**Background**

Technicians who patch 19-inch racks need a 2U horizontal finger cable manager with a cover. It sits above or below a patch panel or switch, takes the patch cords in from the front, leads them sideways or to the rear, and hides them. Cords change often, and the crowded side may be above or below. We expect to sell 20,000 a year.

The maker produces rack hardware in sheet metal and moulded plastics. Its largest press is 200 t, and its moulds have no side-moving cores.

**Goals**

- Room for 60 cords of 6 mm at 40% fill, leaving at both ends and to the rear.
- A cord goes in or out sideways without being unplugged, and stays put while the cover is open.
- The cover opens at least 90° from its top or its bottom edge, without tools, and comes right off. Past 60° it stays where it is let go.
- An edge of the cover lets go at 10 to 40 N.
- The open cover stays on when its free edge is pushed with 40 N.
- A broken finger can be replaced without scrapping the manager.
- One person assembles it in three minutes. Factory cost is below 10 euros.

**Constraints**

- EIA-310 2U: panel 482.6 x 88.1 mm, M6 screws at 465.1 x 76.2 mm, 450 mm clear between the posts.
- Nothing but cords behind the rail faces. With the cover shut, nothing stands outside the panel's height.
- At most 130 mm in front of the rails, for the rack's door.
- At most 1.1 kg, so that one hand holds it while the screws are started.
- 50 N of cords along the lower row; 50 N of forward pull on any finger, since people draw it out that way.
- Indoors, up to 50 °C, with the cover shut for years.
- Plastics to UL 94 V-0. No bare or sharp metal edge where cords lie.

## Design

**Room for the cords**

Sixty cords of 6 mm have a section of 28.3 mm² each, so at 40% fill I need about 4,250 mm² of clear channel. The height is fixed by the panel, and the fingers, the cover and whatever joins them must all fit inside 88.1 mm. I put the two finger rows 68 mm apart. Between the pieces that grip the channel's sides 55.8 mm stays clear, and 94 mm of depth is free below the cover's fittings. That is 5,250 mm², or 74 cords. The whole comes to 114.8 mm in front of the rails, so the door closes.

The ends stay open. To the rear I cut three windows of 100 x 36 mm at a 150 mm pitch. They span 400 mm and so clear the posts.

**Fingers that can be replaced**

Fingers punched from the channel itself would be cheap, but cords would lie on cut steel and one bent finger would scrap the base. A moulded row of ten is about 443 mm long, and one break costs the row. Single fingers mean twenty pieces to fit. I choose modules of two fingers, ten modules in all, one shape for both rows. A single mould then serves 200,000 pieces a year, which the cost aim favours.

Screws would take two per module. Twenty screws at six seconds each use two of the three minutes, so the modules snap on. The base is a channel with flanges 25 mm high, and each module straddles a flange. A foot wall lies outside, two tabs lie inside, and a 4 mm rim covers the flange's edge. Tongues slit from the flange stand 0.8 mm outward and catch over the sills of two windows in the foot wall. The tongues' cut ends resist pulling off. If one tongue takes the whole 50 N, it bears on 0.8 x 6.5 mm, about 10 MPa. Cord weight on the lower row tips the sills further under the tongues.

The windows have a second job. The mould reaches the tabs through them, so it opens straight across the module without side cores.

The fingers stand at 44.45 mm. Each has a shaft 9.5 x 7.6 mm and ends in a crossbar 38.5 mm long, which leaves 5.95 mm between neighbours. A 6 mm cord just pushes through, and the bars, which reach 14.5 mm beyond each side of the shaft, hold back the cords behind them. Rim and shaft edges are rounded to R2.5. Solid sections this thick would sink and cool slowly, so root, shaft and crossbar are hollowed 4.4 mm deep from the inner side.

Fifty newtons along the row is 5 N a finger. At the crossbar that gives 5 x 74 = 370 N mm at the hollowed root, whose section modulus is about 85 mm³: 4.4 MPa. At the corners I estimate 8 MPa, which is low for PC-ABS under a short load; its creep under years of cords at 50 °C has to be worked out.

**A cover that opens both ways**

A fixed hinge opens one way only. The crossbars already lie along both edges, so I use them as hinge pins. Four clips on the cover, two an edge, snap over them. Pull one edge and its jaws slip off while the other edge turns; pull both and the cover is free.

Each clip bridges the gap between two crossbars. A pointed key 4.8 mm wide enters that gap and stops the cover from sliding along.

The crossbars are 8.6 mm round with flats 7.6 mm apart. Shut, the clip's spring leaf lies on the flat with only 0.08 mm of preload, so it has little reason to creep over warm years. Opened beyond about 28°, it rides on the round, bends 0.5 mm more, and friction holds the cover.

That friction limits the cover's weight. In 1.5 mm aluminium the plate weighs 143 g, and at 34.8 mm from the hinge that is 49 N mm. I estimate that two jaws hold 115 N mm. The same plate in steel needs 143 N mm and brings the manager to 1.22 kg, so it fails twice. Steel of 0.8 mm needs 76 N mm but has less than half the aluminium's bending stiffness. Aluminium it is, as a flat blank from one stroke of a compound die.

The cover's edge meets the finger shafts at 107.5°, and this is the stop. A 40 N push on the free edge, 76 mm from the hinge, then levers over a contact only 9.6 mm from the axis: 40 x 76 / 9.6, about 320 N on two clips. Spring jaws that let go at some 15 N each cannot hold that. So each crossbar carries a rib 0.9 mm high, and a stiff shoulder in the clip hooks behind it at the stop.

**Base**

The base weighs about half a kilogram, and here cost decides for 1.5 mm DC01 steel over aluminium. A progressive die pierces, slits, joggles and bends it from coil. I estimate 185 t, close to the press's limit. The die asks for one thickness, an inside radius of 1.5 mm and reliefs at the flange ends. Powder coat adds 0.07 mm a face, and the moulded slots allow for it: 1.8 mm wide, closing to 1.5 mm at the mouth so that they pinch the coated sheet.

Rack screws and cage nuts come with the rack. The base is coated all over, and a bonding stud would stand among the cords. So a toothed M6 washer, not in the model yet, is to lie in the box: under the head of one rack screw it bites through the coat, and the screw and its cage nut lead on to the rail. Nothing else is bought.

**Putting it together**

The base lies on its back. Five modules are pressed on each flange until both sills click; a half-round pilot finds a notch and centres each one. Four clips are pushed on the cover until their barbs drop into its holes. The cover is pressed on the crossbars and opened once from each edge.

**Check against the brief**

- Cords: 74 against 60, met. Exits at both ends and to the rear, met.
- Sideways entry and keeping cords in: 5.95 mm gaps; the feel is to be tested.
- Opening: 107.5° against 90°, about either edge, and the cover comes off, met.
- Staying open past 60°: to be tested. At the worst friction and tolerance I estimate 57 N mm of hold against 49 from the plate and a few more from the clips, so almost nothing is in hand. Before release the plate must get lighter, or the crossbars' rounds must bend the leaf further.
- Edge release: about 29 N estimated, but 24 to 46 N over the tolerances. The top end misses 40 N; to be tested. The leaf's hook must slope more gently under the crossbars, to bring the release down by a quarter, to about 18 to 35 N; a softer leaf would lose the hold past 60°. The slope has to be worked out, and that hold and the 40 N push checked again with it.
- 40 N on the open cover: to be tested. I estimate that the jaws hold to 60 N and the sheet starts to yield at 49 N.
- Broken finger: met; its module is prised off with a screwdriver and replaced.
- Three minutes: to be tested. Ten euros: not costed; material, tools and labour have yet to be priced. The steel base, the shared module, the simple moulds and the absence of fasteners serve it.
- Rack interface: panel 482.6 x 88.1 mm, slots 7 mm wide for M6 at 465.1 x 76.2 mm, met. Nothing behind the rails: the base's flat back is the rearmost face, met.
- Panel height, shut: met while empty; the clips' lips end level with the clips' backs, 42.3 mm from the middle, against 44.05. Under 50 N of cords I estimate that the lower crossbars sink by up to 1.7 mm, which would take lips 1.2 mm longer about 1 mm past the panel. These come to 42.3 + 1.7 = 44.0 mm, only just inside, so the sinking has to be measured, creep included, and the cover and its clips made narrower if it is more. The thumb gets less to pull on, which may raise the edge release, so the hook's slope must be worked out with these lips. While turning, the hinged clips swing about 5 mm past it, some 100 mm in front of the rails, and at full opening the cover's free edge leans about 20 mm past it.
- Depth 114.8 mm against 130 and mass 0.94 kg against 1.1: met.
- 50 N of cords and 50 N of forward pull: low stresses by the sums above, but without creep; to be tested.
- Years shut at 50 °C: to be tested.
- V-0: a V-0 grade of PC-ABS is specified, but not shown yet; the grade's UL listing must cover the thinnest walls, such as the clips' 1.8 mm leaves.
- Edges: none is bare. The rims cover the flanges' long edges except for 1.7 mm gaps between modules. There, at the flange ends, at the slits just below the tabs and in the rear windows the steel is brushed and coated but not lined, so its smoothness is to be tested.
- Press and moulds: no side cores, met; the press load is to be proved, and the punches staggered if it passes 200 t.

Two other weak spots remain. A single bare finger pushed sideways at its tip starts to yield locally at an estimated 30 to 35 N, and the outside sizes leave little room to thicken it; the buyer has to be asked what push it must bear. The base's bond to the rack depends on the cage nut touching bare or plated metal on the rail, so it has to be measured. The gentler hook is not in the model yet: it still has the steeper one.

design.py (build123d, millimetres) builds the pieces and their assembly, and ends with product, the parts list, where each made piece names the folder of its shop programs. Its other words: bodies: what moves as one, the first standing still; joins: how the copies of a body hold; joints: a tree, each at 0 in the pose drawn; holds_by: the pair that keeps a setting, or hand, or load; stops: copies that meet at the end of a range; followers: pushed along until they touch; order: each copy with the way it comes from, and how far; show: about six seconds of the product at work; stands: false if it is held, hung or bolted down; mounted: what a wall, door or bench holds; limbs: a latch, tab or flap that bends as part of its piece; carries: the load of its use; yearly: how many are made in a year; spec: the ratings, loads, sizes and flows of such a product; tools: tool points with their payload.

FILE: design.py
"""2U horizontal finger cable manager, lying on its back: z points out of the rack, and +y is up in the rack."""
from math import acos, atan2, degrees, hypot, radians, tan

from build123d import *


# Rack face, EIA-310 2U
UNIT = 44.45
PANEL_L, PANEL_H = 482.6, 88.1
BOLT_X, BOLT_Y = 465.1, 76.2
SLOT_L, SLOT_W = 12.7, 7  # for M6

# Base
SHEET, BEND_R, PUNCH_R = 1.5, 1.5, 0.75
EAR_W, EAR_R = 20, 3
CHANNEL_W, FLANGE_H = 68, 25
RELIEF_W, RELIEF_END = 1.5, 31  # bend reliefs are as wide as the sheet is thick
PASSES, PASS_PITCH, PASS_L, PASS_W, PASS_R = 3, 150, 100, 36, 8
TONGUE_W, TONGUE_ROOT, SLIT = 8, 16, 2  # a tongue stands out into each window of a module, and catches over its sill
JOG_Z, JOG_ANGLE, GRIP = 14.5, 15, 0.8  # the weight of cords presses the sill further under the tongue
FLANGE_L = PANEL_L - 2 * (EAR_W + RELIEF_W)
ROW_Y = CHANNEL_W / 2  # inner face of a foot wall, and the crossbars' axis above it

# Fits of the mouldings on the sheet; the powder coat adds 0.14 to its thickness
STRADDLE = SHEET + 0.3  # a slot that takes the sheet; its mouth closes in to the bare thickness, and so pinches the coat
EDGE_PLAY = 0.5  # in all, between two punched edges and what is moulded to span them: coat 0.14, die 0.2, mould 0.1

# Finger module
MODULES, MODULE_L, MODULE_T = 5, 87.2, 7.6
FOOT_Z, RIM_Z, KNEE_Z, BAR_Z = 3, 29, 55, 104
ROOT_W, SHAFT_W = 24.5, 9.5
ROOT_R, KNEE_R, NECK_R, EDGE_R = 5, 4, 6, 2.5
BAR_D, BAR_L, BAR_END_R = 8.6, 38.5, 1  # two flats, flush with the shaft, make it a cam for the jaws
NECK_Z = BAR_Z - BAR_D / 2 + 0.8  # the neck blends run out inside the crossbar
RIB_H, RIB_W, RIB_LAND = 0.9, 1.2, 0.8  # along the top of a crossbar; the open cover's jaws hook behind it
WINDOW_W, WINDOW_Z, WINDOW_TOP = 18.5, 8.5, 25.6
TAB_W, TAB_T, TAB_Z, TAB_R = 17.5, 4.3, 9.5, 0.5
LEAD_IN, TOE_L = 0.6, 4  # chamfer of the foot wall, and raised toe of a tab
PILOT_D = 4  # half-round boss under the rim, in a notch of the flange
POCKET_W, POCKET_Z, POCKET_TOP, POCKET_D, POCKET_R, FLOOR_R = 16.5, 29.7, 52, 4.4, 1.5, 0.5
EJECTOR_D, EJECTOR_H, EJECTOR_Z = 5, 0.4, 40
GROOVE_W, GROOVE_R, MOUTH_R, JOURNAL_L = 1.5, 0.7, 0.6, 4  # shafts and crossbars are cored out, up to the bars' solid ends
DRAFT = 1
MODULE_X = [(i - (MODULES - 1) / 2) * 2 * UNIT for i in range(MODULES)]
TONGUE_Z = WINDOW_Z + EDGE_PLAY
SLIT_HALF = [(TONGUE_W / 2 + SLIT, TONGUE_Z - SLIT), (TONGUE_W / 2 + SLIT, TONGUE_ROOT), (TONGUE_W / 2, TONGUE_ROOT), (TONGUE_W / 2, TONGUE_Z)]

# Cover
COVER_L, COVER_W, COVER_R, COVER_Z = 438.5, 84, 5, 110.5
NOTCH_D = 12  # takes a clip's web and spring
LOCK_Y, LOCK_W, LOCK_L = 23.5, 14, 3.5  # hole for a clip's barb
EDGE_Y, EDGE_Z = COVER_W / 2 - ROW_Y, COVER_Z - BAR_Z
OPEN = round(degrees(atan2(EDGE_Z, EDGE_Y) + acos(MODULE_T / 2 / hypot(EDGE_Y, EDGE_Z))), 1)  # the cover's edge meets the shafts

# Hinge clip
CLIP_W, CLIP_PROUD, CLIP_R, CLIP_DRAFT = 22, 0.3, 0.5, 0.5
PAD_L, PAD_T, BACK_Z = 23, 2.8, 4
LEAF_T, LEAF_R, HOOK_Z, HOOK_L, HOOK_ANGLE = 1.8, 2.2, -2.1, 2.6, 28
RAMP_L, RAMP_ANGLE, LIP_L, LIP_ANGLE = 5.2, 55, 2.6, 10  # the lip leads a crossbar in, and its tip curls out for the thumb, level with the clip's back
PINCH = 0.08  # on a crossbar's flats, shut; from 28 degrees on, its round bends the leaf 0.5 more and holds the cover open
SHELF_T, WEB_Y, WEB_SLOPE = 2.5, 2.5, 2  # shelf under the cover; the web above it ends in the crossbars' seat
GUIDE_Y, GUIDE_Z, GUIDE_LEAD, GUIDE_LAND = 7.5, -6.5, 3.5, 1.3  # stiff inner side of the jaw
RIB_PLAY, SHOULDER_R = 0.2, 0.25  # room in which the crossbars' ribs swing, up to the guide's shoulder
BARB_W, BARB_L, BARB_GRIP, BARB_LAND = 11.2, 3, 0.6, 0.6
KEY_W, KEY_T, KEY_Z, KEY_LEAD, KEY_TIP = 4.8, 2, -8.5, 5, 1  # finds the gap between two crossbars before the jaw meets them
NOTCH_W = CLIP_W + EDGE_PLAY
BACK_Y, JAW_Y = EDGE_Y + CLIP_PROUD, MODULE_T / 2 - PINCH

# Each clip bridges two crossbars: in the middle of a module in the lower row, between two modules in the upper row
LOWER_CLIP_X, UPPER_CLIP_X = 2 * UNIT, 3 * UNIT
CLIP_SEATS = [(-LOWER_CLIP_X, -1), (LOWER_CLIP_X, -1), (-UPPER_CLIP_X, 1), (UPPER_CLIP_X, 1)]  # x, side
TURN = {-1: 180, 1: 0}  # faces a module or a clip outward on that side

FROM_BELOW = (Align.CENTER, Align.MIN)
FROM_ABOVE = (Align.CENTER, Align.MAX)


def mirrored(half):
    return half + [(-x, z) for x, z in reversed(half)]


def each_finger():
    return GridLocations(UNIT, 0, 2, 1)


def each_catch():
    return GridLocations(UNIT, 0, 2 * MODULES, 1)


def tongues():
    """The joggled tongues of both flanges."""
    middle, foot = (CHANNEL_W - SHEET) / 2, JOG_Z - GRIP / tan(radians(JOG_ANGLE))
    with BuildPart(mode=Mode.PRIVATE) as tongue:
        with BuildSketch(Plane.YZ):
            with BuildLine():
                FilletPolyline((middle, TONGUE_ROOT), (middle, JOG_Z), (middle + GRIP, foot), (middle + GRIP, TONGUE_Z), radius=BEND_R + SHEET / 2)
            trace(line_width=SHEET)
        extrude(amount=TONGUE_W / 2, both=True)
        fillet(tongue.faces().sort_by(Axis.Z)[0].edges().filter_by(Axis.Y), PUNCH_R)
    return [place * Rot(Z=turn) * tongue.part for place in each_catch() for turn in TURN.values()]


def make_base():
    with BuildPart() as base:
        # channel
        with BuildSketch(Plane.YZ) as section:
            Rectangle(CHANNEL_W, FLANGE_H, align=FROM_BELOW)
            fillet(section.vertices().group_by(Axis.Y)[0], BEND_R + SHEET)
            with Locations((0, SHEET)):
                RectangleRounded(CHANNEL_W - 2 * SHEET, 2 * FLANGE_H, BEND_R, align=FROM_BELOW, mode=Mode.SUBTRACT)
        extrude(amount=FLANGE_L / 2, both=True)
        # ears, with a bend relief at each flange end
        with BuildSketch():
            with GridLocations(PANEL_L - EAR_W, 0, 2, 1):
                RectangleRounded(EAR_W, PANEL_H, EAR_R)
            Rectangle(PANEL_L - EAR_W, 2 * RELIEF_END)
            with GridLocations(FLANGE_L + RELIEF_W, 2 * RELIEF_END, 2, 2):
                Circle(RELIEF_W / 2, mode=Mode.SUBTRACT)
        extrude(amount=SHEET)
        # rack slots and cable pass-throughs
        with BuildSketch():
            with GridLocations(BOLT_X, BOLT_Y, 2, 2):
                SlotOverall(SLOT_L, SLOT_W)
            with GridLocations(PASS_PITCH, 0, PASSES, 1):
                RectangleRounded(PASS_L, PASS_W, PASS_R)
        extrude(amount=SHEET, mode=Mode.SUBTRACT)
        # a slit round each tongue, and a notch for each module's pilot
        with BuildSketch(Plane.XZ) as slits:
            with each_catch():
                Polygon(*mirrored(SLIT_HALF), align=None)
            fillet(slits.vertices(), PUNCH_R)
            with Locations([(x, FLANGE_H) for x in MODULE_X]):
                Circle((PILOT_D + EDGE_PLAY) / 2)
        extrude(amount=CHANNEL_W, both=True, mode=Mode.SUBTRACT)
        # the tongues are joggled outward
        with BuildSketch(Plane.XZ):
            with Locations((0, TONGUE_ROOT - SLIT / 2)), each_catch():
                Rectangle(TONGUE_W + SLIT, TONGUE_ROOT - TONGUE_Z, align=FROM_ABOVE)
        extrude(amount=CHANNEL_W, both=True, mode=Mode.SUBTRACT)
        add(tongues())
    return base.part


def window_cores():
    """The room of the two windows in a foot wall, through which the mould reaches the tabs."""
    with BuildPart(mode=Mode.PRIVATE) as cores:
        with BuildSketch(Plane.XZ.offset(STRADDLE)):
            with Locations((0, WINDOW_Z)), each_finger():
                Rectangle(WINDOW_W, WINDOW_TOP - WINDOW_Z, align=FROM_BELOW)
        extrude(amount=-MODULE_T, taper=-DRAFT)
        fillet(cores.faces().group_by(Axis.Y)[0].edges().group_by(Axis.Z)[-1], TAB_R)  # rounds the tabs' roots
    return cores.part


def finger_cores():
    """The hollows on the inner side of two fingers: a pocket in the root, and a groove along shaft and crossbar."""
    groove, reach = GROOVE_W / 2, BAR_L / 2 - JOURNAL_L
    half = [(POCKET_W / 2, POCKET_Z), (groove, POCKET_TOP), (groove, BAR_Z - groove), (reach, BAR_Z - groove), (reach, BAR_Z + groove)]
    floor = Plane.XZ.offset(MODULE_T / 2 - POCKET_D)
    with BuildPart(mode=Mode.PRIVATE) as cores:
        with BuildSketch(floor) as hollows:
            with each_finger():
                Polygon(*mirrored(half), align=None)
            fillet(hollows.vertices().filter_by_position(Axis.Y, POCKET_TOP, 2 * BAR_Z), GROOVE_R)
            fillet(hollows.vertices().group_by(Axis.Y)[0], POCKET_R)
        extrude(amount=MODULE_T, taper=-DRAFT)
        fillet(cores.faces().group_by(Axis.Y)[-1].edges(), FLOOR_R)
        # an ejector pad on each pocket's floor
        with BuildSketch(floor):
            with Locations((0, EJECTOR_Z)), each_finger():
                Circle(EJECTOR_D / 2)
        extrude(amount=EJECTOR_H, mode=Mode.SUBTRACT)
    return cores.part


def make_finger_module():
    """The outer face looks toward +y; y = 0 is the middle of the fingers, and z = 0 the back of the base."""
    half = [(ROOT_W / 2, RIM_Z), (SHAFT_W / 2, KNEE_Z), (SHAFT_W / 2, NECK_Z), (BAR_L / 3, NECK_Z), (BAR_L / 3, BAR_Z)]
    finger_sections = Plane.YZ.offset(-UNIT / 2), Plane.YZ.offset(UNIT / 2)
    with BuildPart() as module:
        # foot and two fingers
        with BuildSketch(Plane.XZ) as outline:
            with Locations((0, FOOT_Z)):
                Rectangle(MODULE_L, RIM_Z - FOOT_Z, align=FROM_BELOW)
            with each_finger():
                Polygon(*mirrored(half), align=None)
            for z, radius in ((RIM_Z, ROOT_R), (KNEE_Z, KNEE_R), (NECK_Z, NECK_R)):
                level = outline.vertices().filter_by_position(Axis.Y, z - 0.1, z + 0.1)
                fillet([v for v in level if abs(abs(v.X) - UNIT / 2) < ROOT_W / 2 + 0.1], radius)
        extrude(amount=MODULE_T / 2, both=True, taper=DRAFT)
        # the edges of the cord openings are rounded
        flats = module.faces().filter_by(Plane.XZ)
        fillet(flats.edges().filter_by_position(Axis.Z, RIM_Z - 0.5, NECK_Z + 0.5), EDGE_R)
        # the flange lies against the foot wall, under the rim
        with BuildSketch(Plane.XZ):
            with Locations((0, FLANGE_H)):
                Rectangle(2 * MODULE_L, FLANGE_H, align=FROM_ABOVE)
        extrude(amount=MODULE_T, taper=-DRAFT, mode=Mode.SUBTRACT)
        # tabs inside the flange, each opposite a window
        with BuildSketch(Plane.XZ.offset(STRADDLE)):
            with Locations((0, TAB_Z)), each_finger():
                Rectangle(TAB_W, RIM_Z - TAB_Z, align=FROM_BELOW)
        extrude(amount=TAB_T, taper=DRAFT)
        add(window_cores(), mode=Mode.SUBTRACT)
        # the tabs' toes press the foot wall against the flange
        with BuildSketch(*finger_sections):
            Polygon((-STRADDLE, TAB_Z), (-SHEET, TAB_Z + TOE_L / 3), (-SHEET, TAB_Z + 2 * TOE_L / 3), (-STRADDLE, TAB_Z + TOE_L), align=None)
        extrude(amount=TAB_W / 2, both=True)
        # lead-in of the foot wall
        chamfer(module.edges().filter_by(Axis.X).group_by(Axis.Z)[0].sort_by(Axis.Y)[0], LEAD_IN)
        # the pilot centres the module along the flange
        with BuildSketch(Plane.XZ):
            with Locations((0, FLANGE_H)):
                Circle(PILOT_D / 2)
        extrude(amount=SHEET, taper=DRAFT)
        # crossbars: cord retainers and hinge pins
        with BuildPart() as bars:
            with Locations((0, 0, BAR_Z)), each_finger():
                Cylinder(BAR_D / 2, BAR_L, rotation=(0, 90, 0))
            fillet(bars.edges().filter_by(GeomType.CIRCLE), BAR_END_R)
            with Locations((0, 0, BAR_Z)):
                Box(MODULE_L, MODULE_T, 2 * BAR_D, mode=Mode.INTERSECT)
        # ribs: square toward the duct, sloped toward the outside and at their ends
        top, root = BAR_Z + BAR_D / 2 + RIB_H, BAR_Z + BAR_D / 2 - RIB_H / 2
        with BuildPart() as ribs:
            with BuildSketch(*finger_sections):
                Polygon((0, top), (0, root), (RIB_W, root), (RIB_LAND, top), align=None)
            extrude(amount=BAR_L / 2 - BAR_END_R, both=True)
            chamfer(ribs.edges().filter_by(Axis.Y).group_by(Axis.Z)[-1], RIB_H)
        # hollows, with rounded lips
        add(finger_cores(), mode=Mode.SUBTRACT)
        inner = module.faces().filter_by(Plane.XZ).filter_by_position(Axis.Y, -MODULE_T / 2 - 0.01, -MODULE_T / 2 + 0.01)
        fillet([edge for face in inner for mouth in face.inner_wires() for edge in mouth.edges()], MOUTH_R)
    return module.part


def make_cover():
    with BuildPart() as cover:
        with BuildSketch() as plate:
            RectangleRounded(COVER_L, COVER_W, COVER_R)
            # a notch and a lock hole under each clip
            with Locations([(x, side * COVER_W / 2) for x, side in CLIP_SEATS]):
                Rectangle(NOTCH_W, 2 * NOTCH_D, mode=Mode.SUBTRACT)
            with Locations([(x, side * (LOCK_Y - LOCK_L / 2)) for x, side in CLIP_SEATS]):
                Rectangle(LOCK_W, LOCK_L, mode=Mode.SUBTRACT)
            fillet(plate.vertices().filter_by_position(Axis.X, -UPPER_CLIP_X - CLIP_W, UPPER_CLIP_X + CLIP_W), PUNCH_R)
        extrude(amount=SHEET)
    return cover.part


def make_hinge_clip():
    """The origin lies on the crossbars' axis, and the thumb lip points toward +y."""
    front, slot_end = BACK_Y - PAD_L, EDGE_Y - NOTCH_D + CLIP_R
    pad, under, flat = EDGE_Z + SHEET, EDGE_Z - SHELF_T, MODULE_T / 2
    swing, shoulder = BAR_D / 2 + RIB_H + RIB_PLAY, OPEN + 1
    leaf = [Vector(JAW_Y, BACK_Z), Vector(JAW_Y, HOOK_Z)]
    for length, angle in ((HOOK_L, 90 + HOOK_ANGLE), (RAMP_L, RAMP_ANGLE), (LIP_L, LIP_ANGLE)):
        leaf.append(leaf[-1] + Vector(length, 0).rotate(Axis.Z, -angle))
    with BuildPart() as clip:
        with BuildSketch(Plane.YZ) as profile:
            # pad, web and shelf round the cover's edge, with the guide below them
            Polygon((BACK_Y, pad), (BACK_Y, pad + PAD_T), (front, pad + PAD_T), (front, pad), (slot_end, pad),
                    (slot_end, pad - STRADDLE), (front, EDGE_Z), (front, under), (-GUIDE_Y, under), (-GUIDE_Y, GUIDE_Z),
                    (GUIDE_LAND - GUIDE_Y, GUIDE_Z), (-flat, GUIDE_Z + GUIDE_LEAD), (-flat, 0), (WEB_Y, 0),
                    (WEB_Y, pad - WEB_SLOPE), (0, pad), align=None)
            # room for the ribs, which ends in the guide's shoulder, and the seat of the crossbars
            with BuildSketch(mode=Mode.SUBTRACT) as room:
                Circle(swing)
                split(bisect_by=Plane.YZ.offset(RIB_W + RIB_PLAY), keep=Keep.BOTTOM)
                split(bisect_by=Plane.YZ.rotated((0, 0, shoulder)), keep=Keep.TOP)
                fillet(room.vertices(), SHOULDER_R)
            Circle(BAR_D / 2, mode=Mode.SUBTRACT)
            fillet(profile.vertices().sort_by_distance(Vector(0, BAR_D / 2).rotate(Axis.Z, shoulder))[0], SHOULDER_R)
            # the spring: the back steps in to the leaf, which hooks under the crossbars and ends in the lip
            Polygon((BACK_Y, BACK_Z), (BACK_Y, pad), (BACK_Y - LEAF_T, pad), (BACK_Y - LEAF_T, BACK_Z + LEAF_T),
                    (JAW_Y, BACK_Z + LEAF_T), (JAW_Y, BACK_Z), align=None)
            with BuildLine():
                FilletPolyline(*leaf, radius=LEAF_R)
                offset(amount=LEAF_T, side=Side.LEFT)
            make_face()
            tip = profile.vertices().sort_by_distance(leaf[-1] + Vector(0, LEAF_T / 2))[:2]
            corners = [v for v in profile.vertices() if (v.Y > 0 and Vector(v).length > swing + 0.1) or abs(v.Y - GUIDE_Z) < 0.01]
            fillet([*tip, *corners], CLIP_R)
        extrude(amount=CLIP_W / 2, both=True, taper=CLIP_DRAFT)
        # barb under the pad
        face, tip, root = LOCK_Y - EDGE_PLAY / 2 - ROW_Y, pad - BARB_GRIP, pad + PAD_T / 2
        with BuildSketch(Plane.YZ):
            Polygon((face, root), (face - BARB_L, root), (face - BARB_L, pad), (face - BARB_LAND, tip), (face, tip), align=None)
        extrude(amount=BARB_W / 2, both=True)
        # pointed key, which keeps the cover from sliding along the crossbars
        with BuildSketch(Plane.XZ):
            Polygon(*mirrored([(KEY_TIP / 2, KEY_Z), (KEY_W / 2, KEY_Z + KEY_LEAD), (KEY_W / 2, EDGE_Z)]), align=None)
        extrude(amount=KEY_T)
    return clip.part


if __name__ == "__main__":
    base, module, cover, clip = make_base(), make_finger_module(), make_cover(), make_hinge_clip()
    assembly = Compound(children=[
        Location((0, 0, 0)) * base,  # Base-1
        *[Location((x, side * ROW_Y, 0), (0, 0, TURN[side])) * module for side in TURN for x in MODULE_X],  # Finger module
        Location((0, 0, COVER_Z)) * cover,  # Cover-1
        *[Location((x, side * ROW_Y, BAR_Z), (0, 0, TURN[side])) * clip for x, side in CLIP_SEATS],  # Hinge clip
    ])

LIP_LIFT, LEAF_ROOT = 5, EDGE_Z + SHEET - CLIP_R
modules = [f"Finger module-{i + 1}" for i in range(2 * MODULES)]
clips = [f"Hinge clip-{i + 1}" for i in range(len(CLIP_SEATS))]
gripped = [modules[i] for i in (1, 3, 6, 8)]  # a module under each clip

product = {
    "name": "2U horizontal finger cable manager",
    "yearly": 20000,
    "pieces": {  # the black paint is a powder coat
        "Base": {"folder": "base", "material": "steel DC01", "finish": "black paint"},
        "Finger module": {"folder": "finger_module", "material": "PC-ABS V0", "finish": "black plastic"},
        "Cover": {"folder": "cover", "material": "aluminium 5052-H32", "finish": "black paint"},  # light enough for two jaws to hold it open
        "Hinge clip": {"folder": "hinge_clip", "material": "PC-ABS V0", "finish": "black plastic"},
    },
    "bodies": {"duct": ["Base-1", *modules], "cover": ["Cover-1", *clips]},
    "joins": [*[[m, "Base-1", "snap"] for m in modules], *[[c, "Cover-1", "snap"] for c in clips]],
    "joints": [{"name": "open", "type": "hinge", "on": "duct", "moves": "cover", "at": [0, ROW_Y, BAR_Z], "axis": [-1, 0, 0],
                "range": [0, OPEN], "holds_by": ["lip 4", gripped[3]]}],
    # A pull on a lip or on the cover's edge springs the leaves over the crossbars; they bend along their length, not only at the root
    "limbs": [{"name": f"lip {i + 1}", "of": clips[i], "box": [[-CLIP_W, WEB_Y + 0.05, -2 * BAR_D], [CLIP_W, 2 * BAR_D, LEAF_ROOT]],
               "at": [x, side * (ROW_Y + BACK_Y - LEAF_T / 2), BAR_Z + LEAF_ROOT], "axis": [side, 0, 0], "range": [0, LIP_LIFT]}
              for i, (x, side) in enumerate(CLIP_SEATS)],
    "followers": [{"joint": f"lip {i + 1}", "between": [f"lip {i + 1}", module], "toward": -1} for i, module in enumerate(gripped)],
    # At the open stop the guides' shoulders hook behind the crossbars' ribs, so that the cover's edge can't lever the jaws off
    "stops": [{"joint": "open", "at": 0, "between": [clips[0], gripped[0]]},
              {"joint": "open", "at": OPEN, "between": ["Cover-1", "Finger module-8"]}],
    "order": [
        {"put": ["Base-1"]},
        *[{"put": [m], "from": [0, 0, 1], "travel": 30} for m in modules],
        {"group": "door", "steps": [{"put": ["Cover-1"]},
                                    {"put": clips[:2], "from": [0, -1, 0], "travel": 25},
                                    {"put": clips[2:], "from": [0, 1, 0], "travel": 25}]},
        {"put": ["@door"], "from": [0, 0, 1], "travel": 20},
    ],
    "show": [{"move": {"open": OPEN}, "seconds": 2.5}, {"move": {"open": OPEN}, "seconds": 1}, {"move": {"open": 0}, "seconds": 2.5}],
    "carries": [{"on": modules[:MODULES], "newtons": 50, "way": [0, -1, 0]}],  # cords on the lower row
    "stands": False,
    "mounted": ["Base-1"],
    "spec": {"size": [PANEL_L, PANEL_H, COVER_Z + SHEET + PAD_T], "grams": 940,
             "mates": [["Base-1", "rack 19 2U"]],
             "loads": [{"on": "Finger module-3", "newtons": 50, "way": [0, 0, 1]}],
             # No latch to the rack: with the cover pulled off and the rack's own four screws undone, it is drawn forward by its fingers
             "swap": {"pull": [0, 0, 1], "grip": "Finger module-3", "tools": True}},
}
